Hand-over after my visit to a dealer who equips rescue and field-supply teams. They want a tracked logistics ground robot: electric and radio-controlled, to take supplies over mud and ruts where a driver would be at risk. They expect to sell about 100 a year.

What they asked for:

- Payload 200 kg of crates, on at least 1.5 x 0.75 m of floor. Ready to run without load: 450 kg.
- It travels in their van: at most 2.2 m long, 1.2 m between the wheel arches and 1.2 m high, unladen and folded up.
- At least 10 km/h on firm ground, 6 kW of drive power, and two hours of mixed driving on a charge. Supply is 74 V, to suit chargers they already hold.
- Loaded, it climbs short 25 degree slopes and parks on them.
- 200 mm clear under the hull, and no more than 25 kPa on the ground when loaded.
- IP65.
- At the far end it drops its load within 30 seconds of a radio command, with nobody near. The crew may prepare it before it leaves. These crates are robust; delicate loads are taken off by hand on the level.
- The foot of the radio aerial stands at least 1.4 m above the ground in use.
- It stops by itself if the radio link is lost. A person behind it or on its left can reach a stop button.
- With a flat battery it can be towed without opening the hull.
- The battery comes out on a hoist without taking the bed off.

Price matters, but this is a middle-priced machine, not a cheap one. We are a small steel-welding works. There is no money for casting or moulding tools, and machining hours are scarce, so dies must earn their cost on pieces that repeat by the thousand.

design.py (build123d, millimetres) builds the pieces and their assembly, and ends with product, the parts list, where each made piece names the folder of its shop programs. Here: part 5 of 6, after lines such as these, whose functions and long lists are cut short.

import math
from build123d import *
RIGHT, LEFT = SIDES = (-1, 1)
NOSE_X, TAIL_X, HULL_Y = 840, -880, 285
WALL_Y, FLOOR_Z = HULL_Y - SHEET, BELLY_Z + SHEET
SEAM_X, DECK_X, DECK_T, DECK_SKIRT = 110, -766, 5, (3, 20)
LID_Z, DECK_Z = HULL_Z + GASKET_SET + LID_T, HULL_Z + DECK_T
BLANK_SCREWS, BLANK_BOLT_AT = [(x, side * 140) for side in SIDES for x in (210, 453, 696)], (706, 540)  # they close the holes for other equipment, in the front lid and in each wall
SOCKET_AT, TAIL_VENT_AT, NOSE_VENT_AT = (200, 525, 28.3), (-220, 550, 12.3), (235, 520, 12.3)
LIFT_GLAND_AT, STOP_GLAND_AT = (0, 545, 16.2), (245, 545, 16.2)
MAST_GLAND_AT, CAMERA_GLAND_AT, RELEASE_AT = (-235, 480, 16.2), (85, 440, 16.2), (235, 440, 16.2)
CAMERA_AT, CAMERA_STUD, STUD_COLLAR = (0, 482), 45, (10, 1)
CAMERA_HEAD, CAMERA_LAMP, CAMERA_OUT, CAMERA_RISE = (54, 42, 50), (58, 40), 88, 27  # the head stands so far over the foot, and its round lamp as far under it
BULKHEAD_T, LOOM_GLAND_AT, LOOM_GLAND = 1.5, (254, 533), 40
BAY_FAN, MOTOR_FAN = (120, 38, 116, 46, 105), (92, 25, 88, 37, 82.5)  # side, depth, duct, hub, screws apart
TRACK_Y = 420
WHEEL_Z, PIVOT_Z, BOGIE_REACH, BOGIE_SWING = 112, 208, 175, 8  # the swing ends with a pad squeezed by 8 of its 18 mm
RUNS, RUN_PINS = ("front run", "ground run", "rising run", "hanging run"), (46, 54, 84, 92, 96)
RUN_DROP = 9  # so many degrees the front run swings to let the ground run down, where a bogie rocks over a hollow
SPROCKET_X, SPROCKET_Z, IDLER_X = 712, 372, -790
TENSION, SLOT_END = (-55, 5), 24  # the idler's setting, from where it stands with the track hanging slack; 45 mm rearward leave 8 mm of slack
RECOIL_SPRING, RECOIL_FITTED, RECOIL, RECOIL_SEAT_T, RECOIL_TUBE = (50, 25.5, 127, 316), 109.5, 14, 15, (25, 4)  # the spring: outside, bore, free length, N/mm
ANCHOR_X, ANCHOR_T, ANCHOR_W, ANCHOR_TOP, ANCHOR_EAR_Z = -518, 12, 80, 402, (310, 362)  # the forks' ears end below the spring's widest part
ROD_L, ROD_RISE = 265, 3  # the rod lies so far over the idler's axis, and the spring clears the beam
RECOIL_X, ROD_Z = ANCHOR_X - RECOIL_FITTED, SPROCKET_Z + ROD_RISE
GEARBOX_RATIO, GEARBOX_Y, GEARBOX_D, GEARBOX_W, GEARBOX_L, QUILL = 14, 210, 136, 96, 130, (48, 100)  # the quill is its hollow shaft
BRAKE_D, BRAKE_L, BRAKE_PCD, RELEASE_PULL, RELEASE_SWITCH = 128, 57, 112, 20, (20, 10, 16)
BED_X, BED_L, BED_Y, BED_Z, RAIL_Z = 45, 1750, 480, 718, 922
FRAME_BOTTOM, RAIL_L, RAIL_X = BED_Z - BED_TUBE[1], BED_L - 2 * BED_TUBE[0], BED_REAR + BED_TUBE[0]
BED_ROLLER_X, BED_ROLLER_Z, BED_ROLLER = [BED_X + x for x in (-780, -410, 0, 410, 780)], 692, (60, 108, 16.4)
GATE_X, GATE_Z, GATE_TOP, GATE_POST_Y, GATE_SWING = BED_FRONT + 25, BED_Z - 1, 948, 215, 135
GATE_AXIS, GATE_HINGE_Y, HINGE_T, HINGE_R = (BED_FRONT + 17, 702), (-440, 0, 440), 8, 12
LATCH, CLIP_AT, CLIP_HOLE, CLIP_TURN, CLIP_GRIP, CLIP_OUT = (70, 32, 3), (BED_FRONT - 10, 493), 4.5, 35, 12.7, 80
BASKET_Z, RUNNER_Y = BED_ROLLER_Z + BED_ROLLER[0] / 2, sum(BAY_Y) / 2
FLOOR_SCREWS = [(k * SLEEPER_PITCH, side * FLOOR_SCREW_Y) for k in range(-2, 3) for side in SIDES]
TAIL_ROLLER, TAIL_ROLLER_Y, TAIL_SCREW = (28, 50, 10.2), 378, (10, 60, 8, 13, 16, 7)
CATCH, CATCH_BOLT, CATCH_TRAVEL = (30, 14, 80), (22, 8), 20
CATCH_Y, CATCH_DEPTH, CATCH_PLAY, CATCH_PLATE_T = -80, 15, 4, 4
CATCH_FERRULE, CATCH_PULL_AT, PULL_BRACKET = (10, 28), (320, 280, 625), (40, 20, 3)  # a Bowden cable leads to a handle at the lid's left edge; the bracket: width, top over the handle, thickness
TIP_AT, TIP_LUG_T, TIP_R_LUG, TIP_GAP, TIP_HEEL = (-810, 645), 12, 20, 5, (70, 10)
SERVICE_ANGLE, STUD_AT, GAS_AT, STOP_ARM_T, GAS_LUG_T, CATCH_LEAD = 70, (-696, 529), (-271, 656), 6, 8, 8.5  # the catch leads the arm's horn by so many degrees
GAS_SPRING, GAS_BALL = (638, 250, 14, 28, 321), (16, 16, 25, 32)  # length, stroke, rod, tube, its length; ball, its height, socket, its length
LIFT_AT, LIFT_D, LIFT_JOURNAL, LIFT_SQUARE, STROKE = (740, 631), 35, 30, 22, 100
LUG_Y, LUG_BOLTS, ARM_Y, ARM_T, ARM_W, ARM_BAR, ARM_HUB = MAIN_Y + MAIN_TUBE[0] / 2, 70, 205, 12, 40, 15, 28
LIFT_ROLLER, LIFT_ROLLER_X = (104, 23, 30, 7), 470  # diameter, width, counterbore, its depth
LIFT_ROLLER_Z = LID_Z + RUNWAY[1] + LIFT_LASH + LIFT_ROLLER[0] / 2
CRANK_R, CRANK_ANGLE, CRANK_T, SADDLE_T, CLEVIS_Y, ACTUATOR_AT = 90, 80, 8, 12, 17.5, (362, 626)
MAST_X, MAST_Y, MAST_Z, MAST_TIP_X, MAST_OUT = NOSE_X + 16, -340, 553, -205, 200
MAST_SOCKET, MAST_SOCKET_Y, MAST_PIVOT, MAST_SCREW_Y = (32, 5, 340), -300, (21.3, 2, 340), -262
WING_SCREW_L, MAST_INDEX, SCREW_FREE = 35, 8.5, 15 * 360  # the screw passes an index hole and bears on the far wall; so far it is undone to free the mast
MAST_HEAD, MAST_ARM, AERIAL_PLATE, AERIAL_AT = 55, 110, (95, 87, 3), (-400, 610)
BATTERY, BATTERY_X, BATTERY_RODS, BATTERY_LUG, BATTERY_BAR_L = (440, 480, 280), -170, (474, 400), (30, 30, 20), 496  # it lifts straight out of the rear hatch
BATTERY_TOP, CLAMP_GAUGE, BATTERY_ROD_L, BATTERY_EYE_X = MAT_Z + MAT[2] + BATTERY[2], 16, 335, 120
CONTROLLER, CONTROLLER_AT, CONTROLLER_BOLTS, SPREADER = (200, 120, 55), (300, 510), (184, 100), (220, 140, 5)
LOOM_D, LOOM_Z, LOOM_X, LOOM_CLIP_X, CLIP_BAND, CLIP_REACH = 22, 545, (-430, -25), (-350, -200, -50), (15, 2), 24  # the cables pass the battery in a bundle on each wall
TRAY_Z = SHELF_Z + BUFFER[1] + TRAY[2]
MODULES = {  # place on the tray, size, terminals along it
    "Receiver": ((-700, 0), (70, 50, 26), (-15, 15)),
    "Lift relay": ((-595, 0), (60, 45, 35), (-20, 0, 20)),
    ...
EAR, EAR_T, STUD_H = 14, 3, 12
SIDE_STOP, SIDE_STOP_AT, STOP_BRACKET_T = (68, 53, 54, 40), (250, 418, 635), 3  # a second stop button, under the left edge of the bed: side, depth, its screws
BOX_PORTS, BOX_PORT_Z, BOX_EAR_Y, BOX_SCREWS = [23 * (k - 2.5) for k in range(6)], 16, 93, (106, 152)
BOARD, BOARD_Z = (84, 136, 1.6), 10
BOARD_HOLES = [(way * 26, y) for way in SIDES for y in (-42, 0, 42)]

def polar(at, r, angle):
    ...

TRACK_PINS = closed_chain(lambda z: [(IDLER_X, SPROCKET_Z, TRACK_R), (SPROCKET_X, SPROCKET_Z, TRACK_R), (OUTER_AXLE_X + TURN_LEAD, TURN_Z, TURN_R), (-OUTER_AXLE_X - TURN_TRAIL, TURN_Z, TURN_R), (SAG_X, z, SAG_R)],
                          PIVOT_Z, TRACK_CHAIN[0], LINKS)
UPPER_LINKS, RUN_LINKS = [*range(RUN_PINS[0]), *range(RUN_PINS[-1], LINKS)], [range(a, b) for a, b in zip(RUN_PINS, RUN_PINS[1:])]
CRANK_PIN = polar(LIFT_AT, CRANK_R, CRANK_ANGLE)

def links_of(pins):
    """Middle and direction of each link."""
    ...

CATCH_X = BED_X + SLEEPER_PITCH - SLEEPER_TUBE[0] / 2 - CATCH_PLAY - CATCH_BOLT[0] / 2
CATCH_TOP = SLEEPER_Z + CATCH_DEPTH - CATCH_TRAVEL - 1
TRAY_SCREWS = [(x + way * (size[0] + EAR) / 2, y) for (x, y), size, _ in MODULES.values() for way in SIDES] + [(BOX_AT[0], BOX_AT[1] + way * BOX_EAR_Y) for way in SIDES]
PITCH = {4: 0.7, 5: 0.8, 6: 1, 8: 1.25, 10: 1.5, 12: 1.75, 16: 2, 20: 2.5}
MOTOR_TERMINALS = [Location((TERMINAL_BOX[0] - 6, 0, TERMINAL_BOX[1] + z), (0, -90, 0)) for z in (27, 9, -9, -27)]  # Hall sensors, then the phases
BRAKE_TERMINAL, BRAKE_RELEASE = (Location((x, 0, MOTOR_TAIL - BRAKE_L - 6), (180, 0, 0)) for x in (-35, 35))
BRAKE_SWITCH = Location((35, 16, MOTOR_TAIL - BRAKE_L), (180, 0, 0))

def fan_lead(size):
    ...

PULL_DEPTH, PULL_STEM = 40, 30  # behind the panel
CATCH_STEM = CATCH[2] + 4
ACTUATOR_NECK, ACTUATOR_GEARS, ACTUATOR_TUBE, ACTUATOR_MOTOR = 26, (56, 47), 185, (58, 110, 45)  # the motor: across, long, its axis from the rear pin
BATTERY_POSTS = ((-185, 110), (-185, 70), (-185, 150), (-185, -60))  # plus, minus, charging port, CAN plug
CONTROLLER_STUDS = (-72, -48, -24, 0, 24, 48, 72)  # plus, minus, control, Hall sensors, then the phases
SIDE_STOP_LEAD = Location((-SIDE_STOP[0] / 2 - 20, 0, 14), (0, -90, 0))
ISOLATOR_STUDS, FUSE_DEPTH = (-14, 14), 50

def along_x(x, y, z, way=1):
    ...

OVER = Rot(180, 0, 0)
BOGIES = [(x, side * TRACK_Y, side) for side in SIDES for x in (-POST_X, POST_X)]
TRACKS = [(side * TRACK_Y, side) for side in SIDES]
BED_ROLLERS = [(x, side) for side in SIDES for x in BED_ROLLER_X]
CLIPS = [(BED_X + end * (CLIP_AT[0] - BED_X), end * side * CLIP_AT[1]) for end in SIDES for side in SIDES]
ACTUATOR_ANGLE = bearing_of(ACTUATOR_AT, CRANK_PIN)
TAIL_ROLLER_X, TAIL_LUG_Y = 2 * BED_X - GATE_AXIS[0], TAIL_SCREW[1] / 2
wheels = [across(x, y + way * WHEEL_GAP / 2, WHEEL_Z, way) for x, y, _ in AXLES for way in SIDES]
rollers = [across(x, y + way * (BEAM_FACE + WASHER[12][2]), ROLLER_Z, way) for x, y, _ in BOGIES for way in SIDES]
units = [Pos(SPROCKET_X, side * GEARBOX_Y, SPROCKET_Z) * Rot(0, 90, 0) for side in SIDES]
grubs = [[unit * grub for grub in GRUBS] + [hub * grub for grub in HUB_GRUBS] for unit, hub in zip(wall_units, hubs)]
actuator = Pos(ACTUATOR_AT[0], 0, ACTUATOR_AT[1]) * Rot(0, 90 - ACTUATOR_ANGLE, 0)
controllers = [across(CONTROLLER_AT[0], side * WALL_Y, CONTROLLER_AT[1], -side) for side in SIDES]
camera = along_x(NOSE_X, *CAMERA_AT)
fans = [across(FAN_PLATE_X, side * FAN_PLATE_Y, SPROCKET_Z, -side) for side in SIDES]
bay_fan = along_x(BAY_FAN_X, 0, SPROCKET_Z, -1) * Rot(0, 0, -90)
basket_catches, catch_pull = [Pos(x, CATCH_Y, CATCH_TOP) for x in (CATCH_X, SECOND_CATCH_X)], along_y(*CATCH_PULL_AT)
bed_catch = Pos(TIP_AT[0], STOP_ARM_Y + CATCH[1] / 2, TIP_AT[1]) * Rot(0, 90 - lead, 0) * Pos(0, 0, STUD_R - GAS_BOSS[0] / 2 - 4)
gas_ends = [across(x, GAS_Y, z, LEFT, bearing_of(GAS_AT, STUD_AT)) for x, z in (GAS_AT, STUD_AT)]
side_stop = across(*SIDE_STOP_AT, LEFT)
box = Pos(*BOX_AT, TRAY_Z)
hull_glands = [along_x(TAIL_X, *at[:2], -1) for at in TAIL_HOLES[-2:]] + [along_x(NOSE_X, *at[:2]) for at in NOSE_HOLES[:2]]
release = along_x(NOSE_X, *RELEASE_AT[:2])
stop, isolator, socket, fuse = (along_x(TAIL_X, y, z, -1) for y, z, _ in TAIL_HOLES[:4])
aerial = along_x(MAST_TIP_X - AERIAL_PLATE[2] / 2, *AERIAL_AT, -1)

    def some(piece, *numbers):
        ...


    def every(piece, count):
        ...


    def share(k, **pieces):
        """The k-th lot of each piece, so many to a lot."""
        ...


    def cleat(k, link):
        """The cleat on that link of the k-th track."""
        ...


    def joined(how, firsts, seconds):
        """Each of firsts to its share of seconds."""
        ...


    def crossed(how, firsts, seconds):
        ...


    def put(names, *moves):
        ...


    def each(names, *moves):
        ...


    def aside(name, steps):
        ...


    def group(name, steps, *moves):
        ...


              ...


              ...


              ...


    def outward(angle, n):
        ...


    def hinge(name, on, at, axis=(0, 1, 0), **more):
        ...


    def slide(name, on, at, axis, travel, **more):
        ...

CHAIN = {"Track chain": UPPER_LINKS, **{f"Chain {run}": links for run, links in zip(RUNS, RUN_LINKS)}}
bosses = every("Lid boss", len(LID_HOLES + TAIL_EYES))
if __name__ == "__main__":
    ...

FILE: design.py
    joins = [
        *joined("weld", [*every("Hull side", 2), *every("Tow lug", 4), *every("Tow rib", 2), *every("Post standoff", 4), *every("Torque cheek", 4), *every("Switch cheek", 4), *every("Battery lug", 4), *every("Belly rib", 3), *every("Camera stud", 2),
                         "Rim cross bar-4", "Mast socket-1", "Bulkhead-1"], ["Belly-1"]),
        *[join for piece, count in (("Rim bar", 2), ("Deck skirt", 2), ("Drain boss", 2), ("Cross gusset", 4), ("Controller stud", 8), ("Loom stud", 6)) for join in joined("weld", every(piece, count), every("Hull side", 2))],
        *crossed("weld", [*every("Rim cross bar", 4), *every("Deck rib", 2), "Belly-1", "Tail deck-1"], every("Rim bar", 2)), ["Rim cross bar-2", "Rim cross bar-3", "weld"],
        *joined("weld", bosses[:10], every("Rim bar", 2)), *joined("weld", bosses[10:14], every("Rim bar", 2)), *joined("weld", bosses[14:22], every("Rim cross bar", 4)),
        *crossed("weld", [*every("Cross tube", 2), *every("Shelf", 2), *every("Belly rib", 3), *every("Deck rib", 2), "Tail deck-1", "Bulkhead-1"], every("Hull side", 2)), *crossed("weld", ["Bulkhead-1"], some("Rim cross bar", 2, 3)),
        *joined("weld", [*every("Pivot post", 2), *every("Deck rib", 2), *bosses[22:], "Belly-1", "Rim cross bar-1"], ["Tail deck-1"]), ["Socket boss-1", "Mast socket-1", "weld"],
        *joined("weld", every("Pivot boss", 2), every("Pivot post", 2)), *joined("weld", every("Pivot post cap", 2), every("Pivot post", 2)),
        *joined("weld", every("Post standoff", 4), every("Nose post", 2)), *joined("weld", every("Nose post cap", 2), every("Nose post", 2)),
        *[join for sleeve, tube in (("Post sleeve", "Nose post"), ("Guard sleeve", "Guard upright"), ("Rail sleeve", "Main rail")) for join in joined("weld", every(sleeve, 4), every(tube, 2))],
        *joined("weld", [*every("Torque cheek", 4), *every("Fan plate", 2), "Bay fan plate-1"], ["Cross tube-2"]), *joined("weld", every("Cross gusset", 4), every("Cross tube", 2) * 2), ["Mast rest-1", "Hull side-1", "weld"],
        *joined("weld", every("Gas boss", 2), ["Gas lug-1", "Doubler-1"]), ["Doubler-1", "Hull side-2", "weld"], *joined("glue", every("Bed pad", 2), every("Nose post cap", 2)), *joined("weld", every("Pivot sleeve", 16), every("Bogie post", 4)),
        *joined("weld", every("Beam stub", 4), every("Cross tube", 2) * 2), *joined("weld", every("Cross tube cap", 4), every("Cross tube", 2) * 2),
        *joined("weld", every("Bogie post", 4), every("Beam", 2)), *joined("weld", every("Bogie post", 4), every("Beam stub", 4)),
        *joined("weld", every("Beam cap", 8), every("Bogie post", 4) + every("Beam stub", 4)), *joined("weld", every("Roller sleeve", 4), every("Beam cap", 4)),
        *joined("weld", some("Beam tab", 1, 4, 5, 8), every("Beam stub", 4)), *joined("weld", some("Beam tab", 2, 3, 6, 7), every("Beam", 2)),
        *joined("weld", every("Drive fork", 2), some("Beam stub", 2, 4)), *joined("weld", every("Idler fork", 4), some("Beam stub", 1, 3)),
        *[join for piece in ("Tension anchor", "Fork tie") for join in joined("weld", every("Idler fork", 4), every(piece, 2))],
        *joined("weld", every("Tension anchor", 2), some("Beam stub", 1, 3)), *joined("weld", every("Recoil tube", 2), every("Recoil seat", 2)),
        *joined("press", every("Torque bush", 2), every("Gearbox", 2)), *joined("weld", every("Torque nut", 2), some("Torque cheek", 1, 4)),
        *[join for k in range(4) for join in crossed("weld", share(k, Bogie_bar=2), share(k, Rocker=2))],
        *[[cleat(k, link), f"{name}-{k + 1}", "weld"] for k in range(2) for name, links in CHAIN.items() for link in links],
        *joined("weld", every("Sprocket plate", 4), every("Drive hub", 2) + every("Idler hub", 2)), *joined("weld", every("Yoke leg", 4), every("Yoke base", 2)),
        *joined("press", every("Idler bearing", 4), every("Idler hub", 2)), *joined("press", every("Cap bearing ring", 2), every("Drive shaft", 2)), *joined("press", every("Shaft seal", 2), every("Seal carrier", 2)),
        *joined("glue", every("Seal carrier", 2), every("Hull side", 2)),  # a flange sealant, also on the bolts' threads; the bolts carry the load
        *joined("glue", every("Battery mat", 4), some("Belly rib", 1, 3)), *joined("weld", every("Battery lug", 4), some("Belly rib", 1, 3)),
        *crossed("weld", every("Lid rib", 2), [*every("Runway", 2), "Catch plate-1"]), *joined("weld", every("Hook lug", 2), ["Lid rib-1"]), ["Basket catch-1", "Catch plate-1", "weld"], ["Basket catch-2", "Catch plate-1", "weld"], ["Catch-1", "Stop arm-1", "weld"],
        *joined("weld", share(0, Runway=2, Lid_rib=2, Hook_lug=2, Catch_plate=1, Pull_bracket=1), ["Front lid-1"]),
        *joined("weld", every("Guard cap", 4), ["Guard top-1", "Guard top-1", *every("Guard wing", 2)]), ["Mast pin-1", "Mast pivot-1", "press"],
        *crossed("weld", every("Guard upright", 2), ["Guard top-1", "Guard bottom-1"]), *joined("weld", every("Guard bar", 4), ["Guard top-1"]), *joined("weld", every("Guard brace", 2), ["Guard bottom-1"]),
        *[join for piece, count in (("Guard upright", 2), ("Guard bar", 4), ("Guard brace", 2)) for join in joined("weld", every(piece, count), every("Guard wing", 2))],
        *joined("weld", ["Mast pivot-1", "Mast head-1", "Mast bar-1", "Mast arm-1"], ["Mast head-1", "Mast bar-1", "Mast arm-1", "Aerial plate-1"]),
        *crossed("weld", share(0, Main_rail=2, Roller_rail=2, Edge_rail=2, Side_angle=2), every("Bed end", 2)), *crossed("weld", every("Middle cross piece", 2), every("Main rail", 2)),
        *joined("weld", every("Side cross piece", 4), every("Main rail", 2)), *joined("weld", every("Side cross piece", 4), every("Roller rail", 2)), *joined("weld", every("Side angle", 2), every("Edge rail", 2)),
        *joined("weld", every("Bed post", 6), every("Side angle", 2)), *joined("weld", every("Bed post", 6), every("Top rail", 2)),
        *joined("weld", every("Gusset", 4), every("Bed end", 2)), *joined("weld", every("Gusset", 4), some("Side angle", 2, 1, 1, 2)), *joined("weld", every("Hinge lug", 6), every("Bed end", 2)),
        *joined("weld", [*some("Hinge lug", 7, 8), *every("Roller lug", 2)], ["Bed end-1"]), *joined("weld", share(0, Rear_guide=2, Front_guide=2), every("Side angle", 2) * 2),
        *joined("weld", every("Basket keeper", 4), share(0, Edge_rail=2, Roller_rail=2)), *crossed("weld", ["Gas lug-1"], ["Side cross piece-3", "Roller rail-2"]),
        *crossed("weld", ["Stop arm-1"], ["Bed end-1", "Roller rail-2"]), *crossed("weld", ["Stop stay-1"], ["Roller rail-2", "Edge rail-2", "Stop bracket-1"]),
        *joined("weld", every("Tip lug", 2), every("Main rail", 2)), *joined("weld", every("Tip lug", 2), ["Bed end-1"]), *joined("weld", every("Actuator lug", 2), ["Middle cross piece-2"]), *joined("press", every("Tip bush", 2), every("Tip lug", 2)),
        *[join for k in range(2) for join in crossed("weld", share(k, Gate_post=2, Gate_bar=2), share(k, Gate_rail=1, Gate_top_rail=1))],
        *joined("weld", every("Gate lug", 6), every("Gate rail", 2)), *joined("weld", every("Latch tab", 4), every("Gate post", 4)),
        *joined("weld", every("Gate cap", 4), every("Gate rail", 2)), *joined("weld", share(1, Gate_cap=4), every("Gate post", 4)),
        *joined("weld", every("Lift crank", 2), ["Lift shaft-1"]), *joined("press", every("Lift bush", 2), every("Lift lug", 2)), *joined("press", every("Roller bush", 2), every("Lift roller", 2)),
        *crossed("weld", share(0, Basket_runner=2, Basket_sill=2), every("Basket sleeper", 5)), *[join for k in (1, 2) for join in joined("weld", every("Basket spine", 4), some("Basket sleeper", *range(k, k + 4)))],
        *joined("weld", every("Basket tab", 4), every("Basket runner", 2) * 2), *joined("weld", every("Basket post", 6), every("Basket sill", 2)), *joined("weld", some("Basket post", 1, 4, 3, 6), every("Basket cross bar", 2)),
        *joined("weld", some("Basket post", 2, 5), every("Basket rail", 2)), *crossed("weld", every("Basket rail", 2), every("Basket cross bar", 2)), *joined("weld", every("Basket cap", 4), every("Basket cross bar", 2)),
        *joined("rests", ["Tool case-1", "Crate-1"], ["Basket floor-1"]), ["Strap-1", "Tool case-1", "tie"],
    ]

    NAMES = {RIGHT: "right", LEFT: "left"}
    bodies, joints, loops, couples, stops, drives, springs, bends, order = {"hull": []}, [], [], [], [], [], [], [], []

    # Hull and side frames
    order += [put("Belly-1"), put(every("Tow lug", 4), X(100)), put([*every("Tow rib", 2), *every("Belly rib", 3)], Z(400)), put(every("Battery lug", 4), Z(400)), put(every("Switch cheek", 4), X(-60)),
              put(every("Camera stud", 2), X(60)), put("Mast socket-1", X(60)), put("Socket boss-1", X(60))]
    for k, side in enumerate(SIDES):
        order += group(f"{NAMES[side]} wall", [put(share(k, Hull_side=1)), put(share(k, Controller_stud=4, Loom_stud=3), Y(-side * 40)), put(share(k, Drain_boss=1, Deck_skirt=1), Y(side * 40))], Y(side * 100))
    order += group("doubler", [put("Doubler-1"), put("Gas boss-2", Y(30))], Y(30))
    order += [put(every("Cross tube", 2), Y(-800)), put(share(0, Bulkhead=1, Shelf=2, Deck_rib=2, Torque_cheek=4, Fan_plate=2, Bay_fan_plate=1, Cross_gusset=4), Z(400)), put(every("Torque nut", 2), Z(400))]
    order += [put(every("Rim bar", 2), Z(30)), *each(every("Rim cross bar", 4), Z(30)), put("Tail deck-1", Z(30)), put(bosses, Z(60)), put("Mast rest-1", Y(-30)),
              put(every("Pivot post", 2), Z(30)), put(every("Pivot boss", 2), Y(60)), put(every("Pivot post cap", 2), Z(30)),
              put(every("Post standoff", 4), X(60)), put(every("Nose post", 2), X(60)), put(every("Nose post cap", 2), Z(30)), put(every("Post sleeve", 4), X(60))]
    # The stubs go on the cross tubes singly; posts and beam are set between them and welded there
    for k, side in enumerate(SIDES):
        order += [put(share(k, Beam_stub=2), Y(side * 100)), put(share(k, Cross_tube_cap=2), Y(side * 30)), put(share(k, Bogie_post=2), Y(side * 100)), put(share(k, Beam=1), Y(side * 100)),
                  put(share(k, Pivot_sleeve=8), Y(side * 100)), put(share(k, Beam_cap=2), Z(30)), put(share(k, Roller_sleeve=2), Z(30)), put(share(k + 2, Beam_cap=2), Z(120)), put(share(k, Beam_tab=4), Z(-30)), put(share(k, Drive_fork=1), Y(side * 30)),
                  put(share(k, Idler_fork=2), Z(200)), put(share(k, Tension_anchor=1, Fork_tie=1), Z(200))]

    # Track drives: motor, 14:1 gearbox, shaft and sprocket. The unit is lowered in first, and the shaft is pushed through it from outside
    for k, side in enumerate(SIDES):
        name, y = NAMES[side], side * TRACK_Y
        bodies[f"{name} track"] = share(k, Drive_shaft=1, Drive_hub=1, Sprocket_plate=1, Sprocket_key=1, Drive_spacer=1, Wall_bearing_ring=1, Grub_screw=4, Cap_bearing_ring=1, Gearbox_output=1, Gearbox_key=1, Retainer=1, Retainer_bolt=1)
        bodies[f"{name} rotor"] = share(k, Gearbox_input=1, Motor_rotor=1, Brake_disc=1, Motor_key=2)
        joints += [hinge(f"{name} track", "hull", (SPROCKET_X, y, SPROCKET_Z)), hinge(f"{name} rotor", "hull", (SPROCKET_X - GEARBOX_L, side * GEARBOX_Y, SPROCKET_Z), X(1))]
        couples += [{"follows": f"{name} rotor", "drive": f"{name} track", "ratio": GEARBOX_RATIO, "between": share(k, Gearbox_input=1, Gearbox_output=1), "unit": True},
                    {"follows": f"{name} idler", "drive": f"{name} track", "between": share(k + 2, Sprocket_plate=1) + share(k, Sprocket_plate=1), "belt": f"Track chain-{k + 1}"}]
        ratio, efficiency = GEARBOX_RATIO, 0.92
        drives += [{"joint": f"{name} track", "by": share(k, Motor_stator=1, Motor_rotor=1), "rated": round(9.5 * ratio * efficiency), "peak": round(20 * ratio * efficiency), "speed": round(5000 * 6 / ratio), "brake": True}]
        out, inward, tail = Y(side * 120), Y(-side * 100), X(-100)
        order += group(f"{name} seal", [put(share(k, Seal_carrier=1)), put(share(k, Shaft_seal=1), Y(side * 30))], Y(-side * 35), Z(320))
        order += [put(share(k, Wall_bearing=1, Wall_bearing_ring=1), Y(side * 20), Z(320)), put(share(k, Wall_bearing_washer=4), Y(side * 40), X(250)), put(share(k, Wall_bearing_bolt=4), Y(side * 62), X(250))]
        order += [aside(f"{name} motor", [put(share(k, Motor_stator=1, Motor_rotor=1)), put(share(k, Motor_key=2), Z(-100)), put(share(k, Brake=1, Brake_disc=1, Release_switch=1), tail), put(share(k, Brake_screw=3), tail)])]
        order += group(f"{name} drive unit", [put(share(k, Gearbox=1, Gearbox_output=1, Gearbox_input=1)), put(share(k, Torque_bush=1), out), put(f"@{name} motor", tail), put(share(k, Motor_screw=4), X(-260))],
                       Z(46), X(-12), Y(-side * 25), Z(350))
        order += [put(share(k, Torque_bolt=1), Y(-side * 110), Z(400)), put(share(k, Drive_spacer=1), Y(side * 200))]
        order += group(f"{name} sprocket", [put(share(k, Drive_hub=1)), put(share(k, Sprocket_plate=1), out)], X(250))
        order += group(f"{name} shaft", [put(share(k, Drive_shaft=1)), put(share(k, Sprocket_key=1), Z(30)), put(share(k, Cap_bearing=1, Cap_bearing_ring=1), out)], Y(side * 330))
        order += [put(screw, Plane(grub).z_dir * 150) for screw, grub in zip(share(k, Grub_screw=4), grubs[k])]
        order += [put(share(k, Bearing_cap=1), out), put(share(k, Cap_washer=4), out), put(share(k, Cap_bolt=4), out), *each(share(k, Gearbox_key=1, Retainer=1, Retainer_bolt=1), inward, Z(300)),
                  put(share(k, Fan=1), Z(300)), put(share(k, Fan_screw=4), Y(-side * 40), Z(300))]
    bodies["release handle"] = ["Release handle-1"]
    joints += [slide("release handle", "hull", release.position, X(1), (0, RELEASE_PULL), holds_by=["Release handle-1", "Brake release-1"])]  # pulled and turned, it holds both brakes open for towing; their switches then keep the drives off
    order += [put(["Brake release-1", "Release handle-1"], X(150)), put("Brake release nut-1", X(-45), Z(200)), put("Bay fan-1", Z(300)), put(every("Bay fan screw", 4), X(-60), Z(300))]
    for k, side in enumerate(SIDES):
        order += [put(share(k, Drain=1), Y(side * 30), Z(-100)), put(share(k, Blanking_bolt=1), Y(side * 60)), put(share(k, Blanking_bolt_nut=1), Y(-side * 50), Z(200))]

    # Bogies, road wheels and return rollers
    for k, (x, y, side) in enumerate(BOGIES):
        name = f"{NAMES[side]} {'front' if x > 0 else 'rear'}"
        bodies[f"{name} bogie"] = share(k, Rocker=2, Bogie_bar=2, Bogie_pad=4, Pad_top=2, Pad_screw=4, Bogie_bolt=3, Bogie_nut=3, Axle_spacer=2, Road_wheel_bearings=4, Wheel_washer=4, Pivot_bearing_ring=2, Pivot_spacer=2, Pivot_tube=1)
        let_down = {f"{NAMES[side]} {run}": way * RUN_DROP for run, way in zip(RUNS, SIDES)}
        joints += [hinge(f"{name} bogie", "hull", (x, y, PIVOT_Z), range=[-BOGIE_SWING, BOGIE_SWING], after=let_down, holds_by="load")]
        for n, end in enumerate(SIDES, 2 * k):
            beam = f"Beam stub-{k + 1}" if end * x > 0 else f"Beam-{k // 2 + 1}"
            stops += [{"joint": f"{name} bogie", "at": -end * BOGIE_SWING, "between": [f"Bogie pad-{2 * n + 2}", beam]}]  # the three layers are squeezed until the beam stands where the middle one lay
        out, inward = Y(side * 260), Y(-side * 45)
        frame = [put(share(2 * k, Rocker=1)), put(share(k, Bogie_bar=2), Y(30)), put(share(2 * k + 1, Rocker=1), Y(30)), *each(share(k, Bogie_pad=4), Z(40)), put(share(k, Pad_top=2), Z(40)),
                 put(share(k, Pad_screw=4), Z(60))]
        for n in range(4 * k, 4 * k + 4):
            bodies[f"road wheel {n + 1}"] = share(n, Road_wheel=1, Road_wheel_tread=1)
            joints += [hinge(f"road wheel {n + 1}", f"{name} bogie", wheels[n].position)]
            frame += [put(share(n, Road_wheel=1, Road_wheel_tread=1, Road_wheel_bearings=1), Z(-200))]
        frame += [put(share(k, Axle_spacer=2, Wheel_washer=4), Z(-200)), put(some("Bogie bolt", 3 * k + 2, 3 * k + 3), out), put(some("Bogie nut", 3 * k + 2, 3 * k + 3), inward)]
        order += [put(share(2 * k, Pivot_bearing=1, Pivot_bearing_ring=1), Y(-5), Z(-120)), put(share(k, Pivot_tube=1), Y(62), Z(-120)), put(share(2 * k + 1, Pivot_bearing=1, Pivot_bearing_ring=1), Y(5), Z(-120)),
                  put(share(k, Pivot_bearing_bolt=4), out), put(share(k, Pivot_bearing_nut=4), inward, Z(-150))]
        order += group(f"{name} bogie frame", frame, Z(-200))
        order += [put(share(k, Pivot_spacer=2), Z(-250)), put(f"Bogie bolt-{3 * k + 1}", out), put(f"Bogie nut-{3 * k + 1}", inward, Z(-250)), put(some("Roller washer", 4 * k + 1, 4 * k + 3), Z(250))]
        for n in range(2 * k, 2 * k + 2):
            bodies[f"return roller {n + 1}"] = share(n, Return_roller=1, Return_roller_tread=1)
            joints += [hinge(f"return roller {n + 1}", "hull", rollers[n].position)]
            order += [put(share(n, Return_roller=1, Return_roller_tread=1, Return_roller_bearings=1), Z(250))]
        order += [put(some("Roller washer", 4 * k + 2, 4 * k + 4), Z(250)), put(share(k, Roller_bolt=1), out), put(share(k, Roller_nut=1), Y(-side * 30), Z(250))]

    # Idlers, tensioners and tracks. Each track circulates; here its upper run stands on the hull, and its lower runs hang from that on their pins
    for k, (y, side) in enumerate(TRACKS):
        name = NAMES[side]
        bodies[f"{name} tensioner"] = share(k, Yoke_leg=2, Yoke_base=1, Tension_rod=1, Jam_nut=1, Idler_bolt=1, Idler_nut=1, Idler_spacer=2, Idler_ring=1, Idler_bearing_ring=2)
        bodies[f"{name} idler"] = share(k, Idler_hub=1, Idler_bearing=2) + share(k + 2, Sprocket_plate=1)
        bodies[f"{name} recoil"] = share(k, Recoil_seat=1, Recoil_tube=1)
        backed_off = {f"{name} {nut}": -360 * travel / PITCH[16] for nut, travel in zip(("tension nut", "lock nut"), reversed(TENSION))}
        joints += [slide(f"{name} recoil", "hull", (ANCHOR_X, y, ROD_Z), X(1), (0, RECOIL)),
                   slide(f"{name} tensioner", f"{name} recoil", (IDLER_X, y, SPROCKET_Z), X(1), TENSION, after=backed_off, holds_by=share(k, Tension_nut=1, Recoil_seat=1)),
                   hinge(f"{name} idler", f"{name} tensioner", (IDLER_X, y, SPROCKET_Z))]
        stops += [{"joint": f"{name} recoil", "at": 0, "between": share(k, Anchor_nut=1, Tension_anchor=1)}, {"joint": f"{name} recoil", "at": RECOIL, "between": share(k, Recoil_tube=1, Tension_anchor=1)},
                  {"joint": f"{name} tensioner", "at": TENSION[0], "between": share(2 * k, Idler_spacer=1, Idler_fork=1)}, {"joint": f"{name} tensioner", "at": TENSION[1], "between": share(k, Tension_nut=1, Recoil_seat=1)}]
        springs += [{"copy": f"Recoil spring-{k + 1}", "from": ["hull", [ANCHOR_X, y, ROD_Z]], "to": [f"{name} recoil", [RECOIL_X, y, ROD_Z]]}]
        for (nut, turns), copy in zip(backed_off.items(), share(k, Tension_nut=1, Anchor_nut=1)):
            bodies[nut] = [copy]
            joints += [{**hinge(nut, f"{name} tensioner", (ANCHOR_X, y, ROD_Z), X(1), pitch=PITCH[16], range=sorted([0, turns])), "type": "screw"}]
        order += group(f"{name} recoil pack", [put(share(k, Tension_rod=1)), *each(share(k, Jam_nut=1, Tension_nut=1), X(ROD_L)),
                                               *group(f"{name} spring seat", [put(share(k, Recoil_seat=1)), put(share(k, Recoil_tube=1), X(30))], X(ROD_L)), put(share(k, Recoil_spring=1), X(ROD_L))], X(-100), Z(250))
        order += group(f"{name} yoke", [put(share(k, Yoke_base=1)), put(share(k, Yoke_leg=2), Z(60))], X(-25), Z(250))
        order += [put(share(k, Anchor_nut=1), X(85), Z(250))]
        order += [put(share(2 * k, Idler_spacer=1), Y(12), Z(250)), put(share(2 * k + 1, Idler_spacer=1), Y(-12), Z(250))]
        order += group(f"{name} idler wheel", [put(share(k, Idler_hub=1)), put(share(k + 2, Sprocket_plate=1), Y(60)), put(share(2 * k, Idler_bearing=1, Idler_bearing_ring=1), Y(-40)),
                                               put(share(k, Idler_ring=1), Y(60)), put(share(2 * k + 1, Idler_bearing=1, Idler_bearing_ring=1), Y(40))], X(-250))
        order += [put(share(k, Idler_bolt=1), Y(side * 130)), put(share(k, Idler_nut=1), Y(-side * 40), Z(250))]
        *hinges, last = [(TRACK_PINS[n][0], y, TRACK_PINS[n][1]) for n in RUN_PINS]
        runs = [f"{name} {run}" for run in RUNS]
        swings = [{"range": [-RUN_DROP, 0]}, {"range": [0, RUN_DROP], "after": {runs[0]: -RUN_DROP}}, {}, {}]  # the ground run can sink, but the road wheels keep it from rising
        for run, before, piece, links, at, swing in zip(runs, ["hull", *runs], RUNS, RUN_LINKS, hinges, swings):
            bodies[run] = [f"Chain {piece}-{k + 1}", *[cleat(k, link) for link in links]]
            joints += [hinge(run, before, at, **swing)]
        loops += [{"between": [runs[-1], "hull"], "at": list(last), "axis": [0, 1, 0]}]
        facing = {}
        for link, (_, way) in enumerate(links_of(TRACK_PINS)):
            facing.setdefault(round(way + 90), []).append(cleat(k, link))
        order += [aside(f"{name} track", [put([f"{piece}-{k + 1}" for piece in CHAIN]), *[put(names, outward(way, 300)) for way, names in facing.items()]]), {"put": [f"@{name} track"], "in_place": "wound"}]
        order += [put(share(k, Joining_pin=2), Y(-side * 45), Z(-55), Y(side * 250)), put(share(k, Split_pin=2), Z(-55), Y(side * 200))]

    # Electrics and lids
    for k, side in enumerate(SIDES):
        way_in = (Y(-side * 40), Z(200))
        order += [put(share(k, Loom_gland=1), X(-15), Y(-side * 90), X(-40), Z(200)), put(share(k, Loom_gland_nut=1), X(45), Y(-side * 60), X(20), Z(200))]
        order += [put(share(k, Spreader=1), *way_in), put(share(k, Controller=1), *way_in), put(share(k, Controller_nut=4), Y(-side * 80), Z(200)), put(share(k, Loom_clip=3), *way_in), put(share(k, Loom_nut=3), *way_in)]
    order += [put(every("Battery mat", 4), Z(400)), *group("battery", [put("Battery-1"), put(every("Battery eye", 2), Z(30))], Z(400)), put(every("Battery rod", 4), Z(400)), put(every("Battery bar", 2), Z(200)), put(every("Battery nut", 4), Z(200)),
              put(share(0, Stop_button=1, Auxiliary_fuse=1, Isolator=1, Charge_socket=1, Vent=1, Hull_gland=2), X(-80)),
              put(share(0, Stop_button_nut=1, Auxiliary_fuse_nut=1, Isolator_nut=1, Charge_socket_nut=1, Vent_nut=1, Hull_gland_nut=2), X(60), Y(-10), X(140), Z(200)),
              put([*share(1, Vent=1, Hull_gland=2), "Camera-1"], X(150)), put(share(1, Vent_nut=1, Hull_gland_nut=2), X(-60), Z(200)), put(every("Camera nut", 2), X(150)), put(every("Tray buffer", 4), Z(250))]
    boxed = group("control box", [put("Control box-1"), put("Control board-1", Z(60)), put(every("Board screw", len(BOARD_HOLES)), Z(60)), put(share(0, Box_gland=6), X(-30)), put(share(1, Box_gland=6), X(30)),
                                  put(share(0, Box_gland_nut=6), X(8), Z(40)), put(share(1, Box_gland_nut=6), X(-8), Z(40)), put("Control box lid-1", Z(30)), put(every("Box screw", 4), Z(30))], Z(60))
    order += group("tray", [put("Tray-1"), *boxed, put([f"{name}-1" for name in MODULES], Z(80)), put(every("Module screw", len(TRAY_SCREWS)), Z(100))], Z(60), X(40), Z(250))
    order += [put(every("Tray screw", 4), Z(250)), put(["Front gasket-1", "Rear gasket-1"], Z(150)), put("Rear lid-1", Z(150))]
    cover = [put("Front lid-1"), put(every("Runway", 2), Z(30)), put(every("Lid rib", 2), Z(60)), put(share(0, Hook_lug=2, Catch_plate=1, Pull_bracket=1), Z(60)), put(share(0, Basket_catch=2, Basket_catch_bolt=2), Y(30)),
             put(every("Blanking screw", len(BLANK_SCREWS)), Z(30)), put(every("Blanking screw nut", len(BLANK_SCREWS)), Z(-30)), put(["Catch release-1", "Catch handle-1"], Y(80)), put("Catch release nut-1", Y(-60)), put(every("Arm hook", 2), Z(60))]
    for k, side in enumerate(SIDES):
        cover += [put(share(k, Hook_washer=2), Y(-side * 30)), put(share(k, Hook_bolt=2), Y(-side * 30))]
    order += group("front cover", cover, Z(150))
    order += [put([*every("Eye bolt", 12), *every("Lid bolt", 12)], Z(60)), put(every("Bed pad", 2), Z(30))]

    # Mast and guard
    bodies["mast"] = [f"{name}-1" for name in ("Mast pivot", "Mast head", "Mast bar", "Mast arm", "Aerial plate", "Aerial", "Aerial nut", "Mast pin")]
    bodies["wing screw"] = ["Wing screw-1"]
    joints += [{"name": "wing screw", "type": "screw", "on": "hull", "moves": "wing screw", "at": [MAST_X, MAST_SCREW_Y, MAST_Z], "axis": [1, 0, 0], "pitch": PITCH[8], "range": [0, 360 * WING_SCREW_L / PITCH[8]], "comes_out": True},
               {"name": "mast", "type": "turn-slide", "on": "hull", "moves": "mast", "at": [MAST_X, MAST_Y, MAST_Z], "axis": [0, 1, 0], "range": {"slide": [-MAST_OUT, 0], "turn": [0, 90]},
                "after": {"wing screw": SCREW_FREE, "mast.slide": -MAST_OUT}, "holds_by": ["Wing screw-1", "Mast pivot-1"]}]
    stops += [{"joint": joint, "at": end, "between": ["Mast pin-1", "Mast socket-1"]} for joint, end in (("mast.slide", -MAST_OUT), ("mast.slide", 0), ("mast.turn", 90))]
    order += group("mast", [put("Mast head-1"), put("Mast pivot-1", Y(30)), put("Mast bar-1", X(-30)), put("Mast arm-1", X(-30)), put("Aerial plate-1", Z(30)), put("Aerial-1", X(-40)), put("Aerial nut-1", X(40))], Y(-400))
    order += [put(["Mast pin-1", "Wing screw-1"], X(100))]
    order += group("guard", [put("Guard top-1"), put([*every("Guard upright", 2), *every("Guard bar", 4)], Z(-30)), put(every("Guard wing", 2), X(30)), put("Guard bottom-1", X(30)), put(every("Guard brace", 2), X(30)),
                             put(share(0, Guard_sleeve=4, Guard_cap=4), X(30))], X(100))
    order += [put(every("Guard bolt", 4), X(100)), *[put(share(k, Guard_nut=2), X(-17), Y(-side * 55), X(200)) for k, side in enumerate(SIDES)]]

    # Bed, gates, lift and basket
    def unclipped(gate):
        return {f"gate clip {2 * gate + n}": CLIP_OUT for n in (1, 2)}

    bodies["bed"] = share(0, Bed_end=2, Main_rail=2, Rail_sleeve=4, Roller_rail=2, Edge_rail=2, Middle_cross_piece=2, Side_cross_piece=4, Side_angle=2, Bed_post=6, Top_rail=2, Gusset=4, Hinge_lug=8, Roller_lug=2, Tip_lug=2, Actuator_lug=2,
                          Gas_lug=1, Rear_guide=2, Front_guide=2, Basket_keeper=4, Stop_stay=1, Stop_bracket=1, Side_stop=1, Stop_screw=4, Tip_bush=2, Bed_axle=10, Bed_roller_bolt=10, Bed_roller_nut=10,
                          Tail_roller_screw=2, Tail_roller_nut=2, Hinge_screw=6, Hinge_nut=6, Lift_lug=2, Lift_bush=2, Lift_lug_bolt=4, Lift_lug_nut=4, Actuator_bolt=1, Actuator_nut=1, Gas_boss=1, Ball_stud=1,
                          Stop_arm=1, Stop_horn=1, Horn_bolt=2, Catch=1)
    bodies["lift arms"] = [*share(0, Lift_shaft=1, Lift_crank=2, Lift_arm=2, Lift_roller_screw=2, Lift_roller_nut=2, Crank_pin=1, Rod_end_ball=1), *share(1, Retainer=2, Retainer_bolt=2, Actuator_nut=1)]
    bodies.update({"actuator": ["Actuator-1"], "lift": ["Actuator rod-1", "Rod end-1", "Rod end nut-1"], "basket catch": ["Basket catch bolt-1"], "second catch": ["Basket catch bolt-2"], "catch handle": ["Catch handle-1"], "bed catch": ["Catch bolt-1"]})
    bodies["basket"] = share(0, Basket_sleeper=5, Basket_spine=4, Basket_runner=2, Basket_sill=2, Basket_tab=4, Basket_cross_bar=2, Basket_cap=4, Basket_post=6, Basket_rail=2, Basket_floor=1, Floor_screw=len(FLOOR_SCREWS), Tool_case=1, Crate=1, Strap=1)
    # The lift tips the bed by 10 degrees, and draws its arms out of their hooks. From there the empty bed is swung up by hand
    # Its catch stands on the hull, so the basket stays with its gate open until the bed rises from afar; then it rolls out by its own weight. On the level, the handle holds the catch open
    # The second catch has no handle, and stops the basket part of the way out until the bed rises. For the basket's slide on the level its bolt is taken as pressed in
    balls = [(place * Pos(0, 0, GAS_BALL[1])).position for place in gas_ends]

    joints += [hinge("bed", "hull", (TIP_AT[0], 0, TIP_AT[1]), Y(-1), range=[0, SERVICE_ANGLE], after={"lift": STROKE}), hinge("lift arms", "bed", (LIFT_AT[0], 0, LIFT_AT[1]), Y(-1)),
               hinge("actuator", "bed", (ACTUATOR_AT[0], 0, ACTUATOR_AT[1])), slide("lift", "actuator", (CRANK_PIN[0], 0, CRANK_PIN[1]), outward(ACTUATOR_ANGLE, -1), (0, STROKE)),
               slide("basket catch", "hull", basket_catches[0].position, Z(-1), (0, CATCH_TRAVEL)),
               slide("second catch", "hull", basket_catches[1].position, Z(-1), (0, CATCH_TRAVEL), holds_by=["Basket catch bolt-2", "Basket catch-2"]), slide("catch handle", "hull", CATCH_PULL_AT, Y(1), (0, CATCH_TRAVEL), holds_by=["Catch handle-1", "Catch release-1"]),
               slide("bed catch", "bed", bed_catch.position, -Plane(bed_catch).z_dir, (0, CATCH_TRAVEL), holds_by=["Catch bolt-1", "Catch-1"]),
               slide("basket", "bed", (BED_X, 0, BASKET_Z), X(-1), (0, BED_L), after={**unclipped(0), "rear gate": GATE_SWING, "catch handle": CATCH_TRAVEL, "second catch": CATCH_TRAVEL}, comes_out=True, holds_by="load")]
    couples += [{"follows": "basket catch", "drive": "catch handle", "ratio": 1, "cable": True}]
    springs += [{"copy": "Gas spring-1", "from": ["bed", list(balls[0])], "to": ["hull", list(balls[1])]}]
    loops += [{"between": ["lift", "lift arms"], "at": [CRANK_PIN[0], 0, CRANK_PIN[1]], "axis": [0, 1, 0]}]
    stops += [{"joint": "bed", "at": 0, "between": ["Bed end-2", "Bed pad-1"]}, {"joint": "bed", "at": SERVICE_ANGLE, "between": ["Stop horn-1", "Gas boss-2"]}]
    drives += [{"joint": "lift", "by": ["Actuator-1", "Actuator rod-1"], "rated": 10000, "peak": 10000, "speed": 5, "brake": True}]  # the brake is its self-locking screw
    bed = [put("Bed end-1"), put(share(0, Main_rail=2, Roller_rail=2, Edge_rail=2), X(30)), put(every("Rail sleeve", 4), Y(70), Z(60)), put("Bed end-2", X(30)), put(share(0, Middle_cross_piece=2, Side_cross_piece=4, Stop_stay=1), Z(60)),
           put(every("Side angle", 2), Z(30)), put(every("Gusset", 4), Z(-60)), put(share(0, Bed_post=3), Y(-30)), put(share(1, Bed_post=3), Y(30)), put(share(0, Rear_guide=2, Front_guide=2, Basket_keeper=4), Z(250)),
           put(every("Top rail", 2), Z(40)), put(share(0, Hinge_lug=8, Roller_lug=2, Tip_lug=2, Actuator_lug=2, Gas_lug=1, Stop_arm=1, Stop_bracket=1), Z(-60)), put(["Gas boss-1", "Catch-1", "Catch bolt-1"], Y(30)),
           put("Tip bush-1", Y(-30), Z(-60)), put("Tip bush-2", Y(30), Z(-60)),
           put("Side stop-1", Y(100)), put(every("Stop screw", 4), Y(-100)), put(share(0, Bed_roller=10, Tail_roller=2), Z(-100))]
    for n, (x, side) in enumerate(BED_ROLLERS):
        bodies[f"bed roller {n + 1}"] = share(n, Bed_roller=1)
        joints += [hinge(f"bed roller {n + 1}", "bed", (x, side * RUNNER_Y, BED_ROLLER_Z))]
    lift, arms = [put("Lift shaft-1")], []
    for k, side in enumerate(SIDES):
        name, out = NAMES[side], Y(side * 250)
        bodies[f"{name} lift roller"], bodies[f"{name} tail roller"] = share(k, Lift_roller=1, Roller_bush=1), share(k, Tail_roller=1)
        joints += [hinge(f"{name} lift roller", "lift arms", (LIFT_ROLLER_X, side * ARM_Y, LIFT_ROLLER_Z)), hinge(f"{name} tail roller", "bed", (TAIL_ROLLER_X, side * TAIL_ROLLER_Y, GATE_AXIS[1]))]
        bed += [put(share(k, Bed_axle=5), out), put(share(k, Bed_roller_bolt=5), out), put(share(k, Bed_roller_nut=5), Y(-side * 30), Z(-80)),
                put(share(k, Tail_roller_screw=1), Y(-side * 100), X(-80)), put(share(k, Tail_roller_nut=1), Y(side * 8), Z(-80))]
        lift += [put(share(k, Lift_crank=1), out), *group(f"{name} lift bearing", [put(share(k, Lift_lug=1)), put(share(k, Lift_bush=1), Y(-side * 30))], out)]
        arms += group(f"{name} lift arm", [put(share(k, Lift_arm=1)), *group(f"{name} lift wheel", [put(share(k, Lift_roller=1)), put(share(k, Roller_bush=1), Y(-side * 30))], out),
                                           put(share(k, Lift_roller_screw=1), out), put(share(k, Lift_roller_nut=1), Y(-side * 30))], Y(side * 14), X(45), Z(350))
        arms += each(share(k + 2, Retainer=1, Retainer_bolt=1), Y(side * 30), Z(350))
    screwed_in = outward(ACTUATOR_ANGLE, 50)
    rod_end = group("rod end", [put(["Rod end-1", "Rod end ball-1"]), put("Rod end nut-1", outward(ACTUATOR_ANGLE, -50))], screwed_in)
    bed += [*group("actuator", [put(["Actuator-1", "Actuator rod-1"]), *rod_end], Z(-200)), *group("lift shaft", lift, Z(-150))]
    for k, side in enumerate(SIDES):
        bed += [put(share(k, Lift_lug_bolt=2), Y(side * 95), Z(80)), put(share(k, Lift_lug_nut=2), Y(-side * 30), Z(80))]
    for k, (way, pin) in enumerate(zip(SIDES, ("Actuator bolt-1", "Crank pin-1"))):
        bed += [put(pin, Y(-80), Z(way * 200)), put(share(k, Actuator_nut=1), Y(30), Z(way * 200))]
    order += group("bed", bed, Z(300))
    for k, side in enumerate(SIDES):
        order += [put(share(k, Tip_screw=1), Y(-side * 50), X(-150))]
    # The gas spring goes on at its free length, with the bed held past its stop, and then the horn; here the bed lies shut
    order += [*arms, put(share(0, Gas_spring=1, Ball_stud=2), Y(250)), put("Stop horn-1", X(-200)), put(every("Horn bolt", 2), Y(30), X(-200))]
    order += [aside("basket", [put(every("Basket runner", 2)), put(every("Basket tab", 4), Z(40)), put(every("Basket sleeper", 5), Z(40)), put(share(0, Basket_spine=4, Basket_sill=2), Z(40)),
                               put(every("Basket post", 6), Z(30)), put(every("Basket cross bar", 2), Z(30)), put(every("Basket cap", 4), Z(40)), put(every("Basket rail", 2), Z(40)), put("Basket floor-1", X(1800)), put(every("Floor screw", len(FLOOR_SCREWS)), Z(150))]),
              {**put("@basket", X(-1850)), "aside": {name: list(Z(-CATCH_TRAVEL)) for name in every("Basket catch bolt", 2)}}]
    for k, end in enumerate(SIDES):
        name = ("rear", "front")[k]
        bodies[f"{name} gate"] = share(k, Gate_rail=1, Gate_top_rail=1, Gate_cap=2, Gate_post=2, Gate_bar=2, Gate_lug=3, Latch_tab=2) + share(k + 2, Gate_cap=2)
        joints += [hinge(f"{name} gate", "bed", (BED_X + end * (GATE_AXIS[0] - BED_X), 0, GATE_AXIS[1]), Y(end), range=[0, GATE_SWING], after=unclipped(k), holds_by="hand")]  # shut, its two clips hold it
        stops += [{"joint": f"{name} gate", "at": 0, "between": [f"Latch tab-{2 * k + 2}", f"Top rail-{k + 1}"]}, {"joint": f"{name} gate", "at": GATE_SWING, "between": [f"Gate lug-{3 * k + 1}", f"Bed end-{k + 1}"]}]
        order += group(f"{name} gate", [put(share(k, Gate_rail=1)), put(share(k, Gate_post=2, Gate_bar=2), Z(30)), put(share(k, Gate_top_rail=1), Z(30)), put(share(k, Gate_cap=2) + share(k + 2, Gate_cap=2), X(end * 60)),
                                        put(share(k, Gate_lug=3), Z(-30)), put(share(k, Latch_tab=2), Z(40))], X(end * 100))
        for n, y in enumerate(GATE_HINGE_Y, 3 * k):
            way = end * (1 if y > 0 else -1)
            order += [put(share(n, Hinge_screw=1), Y(way * 25), Z(-25), X(end * 150)), put(share(n, Hinge_nut=1), Y(-way * 8), Z(-25), X(end * 150))]
        for n in (2 * k, 2 * k + 1):
            bodies[f"gate clip {n + 1}"] = share(n, Gate_clip=1)
            joints += [slide(f"gate clip {n + 1}", "bed", (*CLIPS[n], RAIL_Z), Z(1), (0, CLIP_OUT), comes_out=True, holds_by=[f"Gate clip-{n + 1}", f"Latch tab-{n + 1}"])]
            bends += [[f"Gate clip-{n + 1}", name] for name in (f"Latch tab-{n + 1}", f"Top rail-{1 if CLIPS[n][1] < 0 else 2}")]
    order += [put(every("Gate clip", 4), Z(120)), put("Crate-1", X(30), Z(300)), put("Tool case-1", Z(300)), {"put": ["Strap-1"], "in_place": "tied"}]

    def mark(body, point, way):
        return [body, [round(n, 2) for n in point], [round(n, 4) for n in way.normalized()]]

    def route(d, *corners):
        """Points along straight runs with bends of 3.5 diameters; a corner is a point on the hull, or a body and a point."""
        owners, points = zip(*[(c[0], Vector(c[1])) if isinstance(tuple(c)[0], str) else ("hull", Vector(c)) for c in corners])
        through = [mark(owners[0], points[0], points[1] - points[0])]
        for owner, a, b, c in zip(owners[1:], points, points[1:], points[2:]):
            before, after = (b - a).normalized(), (c - b).normalized()
            cut = 3.5 * d * math.tan(math.radians(before.get_angle(after)) / 2)
            through += [mark(owner, b - before * cut, before), mark(owner, b + after * cut, after)] if cut > 0.5 else [mark(owner, b, after)]
        return through + [mark(owners[-1], points[-1], points[-1] - points[-2])]

    def cable(d, colour, *corners):
        return {"d": d, "finish": f"{colour} rubber", "through": route(d, *corners)}

    def off(place, length):
        """A terminal, and the corner straight out from it."""
        return [place.position, (place * Pos(0, 0, length)).position]

    def onto(place, length):
        return off(place, length)[::-1]

    def stud(name, n):
        (x, y), size, terminals = MODULES[name]
        return Pos(x + terminals[n], y, TRAY_Z + size[2] + STUD_H)

    def rise(place, z):
        return off(place, z - place.position.Z)

    def drop(place, z):
        return rise(place, z)[::-1]

    def port(way, n, length):
        """From a terminal block of the control board out through its gland."""
        return off(box * along_x(way * BOARD[0] / 2, BOX_PORTS[n], BOX_PORT_Z, way), length)

    def over(place, z):
        return place[-1].X, place[-1].Y, z

    def loom(side, lane, turn_x):
        """The corners, from the rear, of one lane in the bundle on a wall, and on through the bulkhead to where it turns off."""
        out, up = ((4.6, 3.5), (-4.6, 3.5), (-5.5, -4.5), (0, -6), (5.6, -4.5), (0, 9))[lane]
        y, gland = side * (WALL_Y - STUD_COLLAR[1] - CLIP_BAND[1] - LOOM_D / 2 + out), (side * (LOOM_GLAND_AT[0] + out), LOOM_GLAND_AT[1] + up)
        return [(LOOM_X[0] - 2 * out, y, LOOM_Z + up), (LOOM_X[1], y, LOOM_Z + up), (SEAM_X - 65, *gland), (turn_x, *gland)]

    def on(body, *points):
        return [(body, point) for point in points]

    def curl(body, *points):
        """Points on a free curve; the first and the last only lead in and out."""
        points = [Vector(p) for p in points]
        return [mark(body, b, (b - a).normalized() + (c - b).normalized()) for a, b, c in zip(points, points[1:], points[2:])]

    def behind_panel(place, depth, x=0, y=0):
        return place * Pos(x, y, -depth) * OVER

    lug_z, riser_x = BATTERY_TOP + STUD_H - 2, TAIL_X + 92
    plus, minus, charging, management = ((BATTERY_X + x - 5, y, lug_z) for x, y in BATTERY_POSTS)
    switched, live = (behind_panel(isolator, 35 + STUD_H, x) for x in ISOLATOR_STUDS)
    supply, stop_port, coil_port, radio_port, relay_port, battery_port = (port(-1, n, 130 - 14 * n) for n in range(len(BOX_PORTS)))
    *drive_ports, camera_port, fan_port = (port(1, n, 110 - 10 * n) for n in range(len(BOX_PORTS)))
    stop_in, stop_on = (behind_panel(stop, 47, x) for x in (6, -6))
    fuse_in, fuse_out = (behind_panel(fuse, FUSE_DEPTH, x) for x in (-5, 5))
    charge_poles, pilot, plug_in, plug_on = (behind_panel(socket, 30, *at) for at in ((0, 0), (0, -10), (9, 6), (-9, 6)))
    camera_lead = (camera * Pos(CAMERA_HEAD[0] / 2, CAMERA_RISE, CAMERA_OUT - CAMERA_HEAD[2] + 16)).position
    bay_lead, under_bed = bay_fan * fan_lead(BAY_FAN), FRAME_BOTTOM - 5
    # Outside the hull the aerial's cable lies in a spiral wrap: three slack loops at the mast's pivot, then turns round the bar
    wound = [mark("mast", (MAST_X - 99 - 51 * n, *polar((MAST_Y, MAST_Z), 19, 90 + 90 * n)), Vector(-51, *polar((0, 0), 30, 180 + 90 * n))) for n in range(17)]
    outside = [mark("hull", (NOSE_X + 26, *MAST_GLAND_AT[:2]), Vector(X(1))), *curl("hull", (870, -235, 480), (897, -268, 478), (864, -306, 478), (826, -310, 505), (812, -314, 565)),
               *curl("mast", (826, -310, 505), (812, -314, 565), (855, -345, 621), (904, -368, 570), (858, -380, 516), (806, -352, 506), (786, -308, 546), (802, -332, 594), (826, -376, 566), (814, -356, 526), (790, -321, 532), (772, -321, 563), (757, -340, 572)),
               *wound, *route(6, *on("mast", (MAST_TIP_X + 110, -365, 590), (MAST_TIP_X + 60, *AERIAL_AT), (aerial * Pos(0, 0, -22)).position))]

    def over_tail(gland, y):
        """From a gland in the tail round the bed's hinge, with slack for its whole swing."""
        return [(gland * Pos(0, 0, 65)).position, (TAIL_X - 45, (gland.position.Y + 2 * y) / 3, DECK_Z + 4), (TAIL_X + 40, y, DECK_Z + 4), *on("bed", (TIP_AT[0] + 50, y, under_bed))]

    # Rails and what they feed
    # 74 V, 90 A rated, 300 A peak, both poles insulated from the hull: battery, 200 A fuse, isolator, contactor, plus busbar (35 mm2); battery to minus busbar (35 mm2)
    #   busbars to each controller (25 mm2, 150 A peak); each controller to its motor by three phases (16 mm2) and a Hall and winding sensor cable
    #   from behind the isolator, a 10 A fuse in the tail feeds the converter and the precharge relay, which bridges the contactor by 100 ohm
    #   charging, 30 A: socket, two-pole relay, 40 A fuse, the battery's charging port. The charger's pilot pair pulls the relay in, so the socket is dead without it
    # 24 V, 15 A: converter to the control board (4 A) and the lift relay (7.5 A), which reverses the actuator
    #   the board switches each brake (1 A) and the coils of contactor, precharge relay and lift relay; it feeds both controllers' logic, radio, camera and the three fans (0.9 A)
    #   a loop of five closed contacts carries the 24 V of the switched outputs: tail stop, charging socket, side stop, and the switch on each brake's hand release
    #   any of them drops the contactor and stands the lift, and the board reports it: plugged in, or with a brake latched open, the robot cannot be driven
    # 5 V, 0.5 A: the board's regulator, to its processor and CAN chips
    # CAN joins the board to both controllers and the battery's management: set speeds go out; track speeds, bus voltages, faults, charge and temperatures come back
    #   the board closes the contactor once the bus is within 2 V of the pack, after 1.5 s; it gives up after 4 s
    #   the motors brake by regeneration, also when the radio link is lost; a spring brake closes once its track stands, or if its controller trips
    #   the actuator's end switch reports the bed down, by the lift relay's cable; without it the tracks only creep
    # Two or more cores are drawn as one cable, without their lugs, plugs and ties
    cables = [
        cable(11, "red", plus, *drop(stud("Main fuse", 1), lug_z)),
        cable(11, "red", *rise(stud("Main fuse", 0), 525), (riser_x, live.position.Y, 525), *onto(live, 45)),
        cable(11, "red", *off(switched, 45), (riser_x, switched.position.Y, 545), *drop(stud("Contactor", 0), 545)),
        cable(11, "red", *rise(stud("Contactor", 2), 540), *drop(stud("Plus busbar", 0), 540)),
        cable(11, "black", minus, *drop(stud("Minus busbar", 3), lug_z)),
        cable(9, "orange", charging, (-420, 160, lug_z), *drop(stud("Charge fuse", 1), lug_z)),
        cable(9, "orange", *rise(stud("Charge fuse", 0), 512), *drop(stud("Charge relay", 2), 512)),
        cable(9, "orange", *off(charge_poles, 70), *drop(stud("Charge relay", 0), SOCKET_AT[1])),
        cable(4, "grey", *off(pilot, 50), (-740, 245, 500), (-675, 245, 500), *drop(stud("Charge relay", 1), 500)),
        cable(4, "red", *rise(Pos(switched.position) * Pos(-6, 0, 5), 480), (-800, fuse_in.position.Y, 480), *onto(fuse_in, 30)),
        cable(4, "red", *off(fuse_out, 48), (-782, fuse_out.position.Y, 485), *drop(stud("Converter", 0), 485)),
        cable(3, "red", *rise(stud("Converter", 0), 510), (-680, 42, 510), *drop(stud("Precharge relay", 0), 510)),
        cable(3, "red", *rise(stud("Precharge relay", 2), 480), *drop(stud("Precharge resistor", 0), 480)),
        cable(3, "red", *rise(stud("Contactor", 2), 509), *drop(stud("Precharge resistor", 1), 509)),
        cable(3, "grey", *rise(stud("Contactor", 1), 518), *drop(stud("Precharge relay", 1), 518)),
        cable(4, "black", *rise(stud("Minus busbar", 0), 490), *drop(stud("Converter", 3), 490)),
        cable(5, "grey", *supply, over(supply, 500), (-750, 40, 500), *drop(stud("Converter", 1), 500)),
        cable(6, "grey", *rise(stud("Converter", 2), 497), *drop(stud("Lift relay", 2), 497)),
        cable(5, "yellow", stop_port[0], stop_port[1] - Vector(X(6)), *onto(stop_in, 22)),
        cable(5, "yellow", *off(stop_on, 28), (-805, stop_on.position.Y, 572), (-805, plug_in.position.Y, 572), *onto(plug_in, 45)),
        cable(5, "yellow", *off(plug_on, 45), (-805, *STOP_GLAND_AT[:2]), *over_tail(hull_glands[1], STOP_GLAND_AT[0]),
              *on("bed", (SIDE_STOP_AT[0] - 100, STOP_GLAND_AT[0], under_bed), *onto(side_stop * SIDE_STOP_LEAD, 46))),
        cable(5, "grey", *coil_port, over(coil_port, 536), (-725, 60, 536), *drop(stud("Contactor", 1), 536)),
        cable(5, "grey", *radio_port, over(radio_port, 495), *drop(stud("Receiver", 0), 495)),
        cable(5, "grey", *relay_port, over(relay_port, 505), *drop(stud("Lift relay", 1), 505)),
        cable(5, "grey", *battery_port, over(battery_port, lug_z), (-420, management[1], lug_z), management),
        cable(5, "black", *camera_port, over(camera_port, 482), (-445, -20, 482), (-445, 190, 482), (-470, 262, 535), *loom(LEFT, 4, 178), (178, 200, 572), (740, 200, 572),
              *onto(hull_glands[3] * Pos(0, 0, camera_lead.X - NOSE_X) * OVER, 110), (camera_lead.X, CAMERA_GLAND_AT[0], camera_lead.Z), camera_lead),
        cable(4, "black", *fan_port, over(fan_port, 470), (-455, 10, 470), (-455, 215, 470), (-490, 266, 560), *loom(LEFT, 5, 140), (140, 0, 560), *drop(bay_lead, 560)),
        cable(7, "black", *rise(stud("Lift relay", 0), LIFT_GLAND_AT[1]), *over_tail(hull_glands[0], 60), *on("bed", (305, 60, under_bed), (actuator * Pos(0, 60, -28)).position),
              *on("actuator", (actuator * Pos(0, 60, ACTUATOR_MOTOR[2] - ACTUATOR_MOTOR[0] / 2)).position)),
        {"d": 6, "finish": "black rubber", "through": [*route(6, *rise(stud("Receiver", 1), 540), *loom(RIGHT, 4, 178), (178, -200, 572), (680, -200, 572), (740, *MAST_GLAND_AT[:2]), (NOSE_X, *MAST_GLAND_AT[:2])), *outside]},
        {"d": 9, "finish": "#c9ccd0 plastic", "through": outside},
        cable(5, "black", *on("basket catch", (CATCH_X, CATCH_Y, CATCH_TOP - CATCH_STEM)), (CATCH_X, CATCH_Y, LID_Z + 4), (CATCH_PULL_AT[0] - 20, CATCH_Y, LID_Z + 4), (CATCH_PULL_AT[0] - 20, 140, LID_Z + 4),
              (catch_pull * Pos(0, 0, -80)).position, *on("catch handle", (catch_pull * Pos(0, 0, -PULL_STEM)).position)),  # Bowden cable
    ]
    for k, side in enumerate(SIDES):
        terminals = [controllers[k] * Pos(x, 0, SPREADER[2] + CONTROLLER[2] + STUD_H) for x in CONTROLLER_STUDS]
        control_port, brake_port = drive_ports[2 * k:2 * k + 2]
        brake, lever, pull = units[k] * BRAKE_TERMINAL, units[k] * BRAKE_RELEASE, off(behind_panel(release, PULL_DEPTH, 0, -3 * side), 35)
        switch = [(units[k] * BRAKE_SWITCH * Pos(x, y, 4)).position for x, y in ((-RELEASE_SWITCH[0] / 2, 0), (-20, 0), (-70, -10), (-70, 11))]
        cables += [
            cable(9, "red", *off(terminals[0], 46), (162, side * 165, 536), *loom(side, 0, 162)[::-1], *drop(stud("Plus busbar", 2 + k), 532 - 12 * side)),
            cable(9, "black", *off(terminals[1], 70), (150, side * 140, 536), *loom(side, 1, 150)[::-1], (-455, side * 110, 530), *drop(stud("Minus busbar", 1 + k), 515)),
            cable(5, "grey", *control_port, over(control_port, 485), *loom(side, 2, 137), (137, side * 120, 525), *onto(terminals[2], 90)),
            cable(5, "blue", *brake_port, over(brake_port, 497), *loom(side, 3, 145), (145, brake.position.Y, brake.position.Z), brake.position),
            cable(4, "blue", *switch),
            cable(4, "black", *rise(Pos(0, 12 * side) * bay_lead, 460), over(off(fans[k] * fan_lead(MOTOR_FAN), 40), 460), *onto(fans[k] * fan_lead(MOTOR_FAN), 40)),
            cable(5, "black", *pull, pull[1] - Vector(Y(95)), (740, side * 76, 390), (290, side * 76, lever.position.Z), (290, lever.position.Y, lever.position.Z), lever.position),  # Bowden cable
        ]
        for n, (d, colour) in enumerate(((5, "grey"), (8, "yellow"), (8, "green"), (8, "blue"))):
            start, end = off(terminals[3 + n], 100 - 14 * n), units[k] * MOTOR_TERMINALS[n]
            cables += [cable(d, colour, *start, (end.position.X, start[1].Y, CONTROLLER_AT[1]), *drop(end, CONTROLLER_AT[1]))]
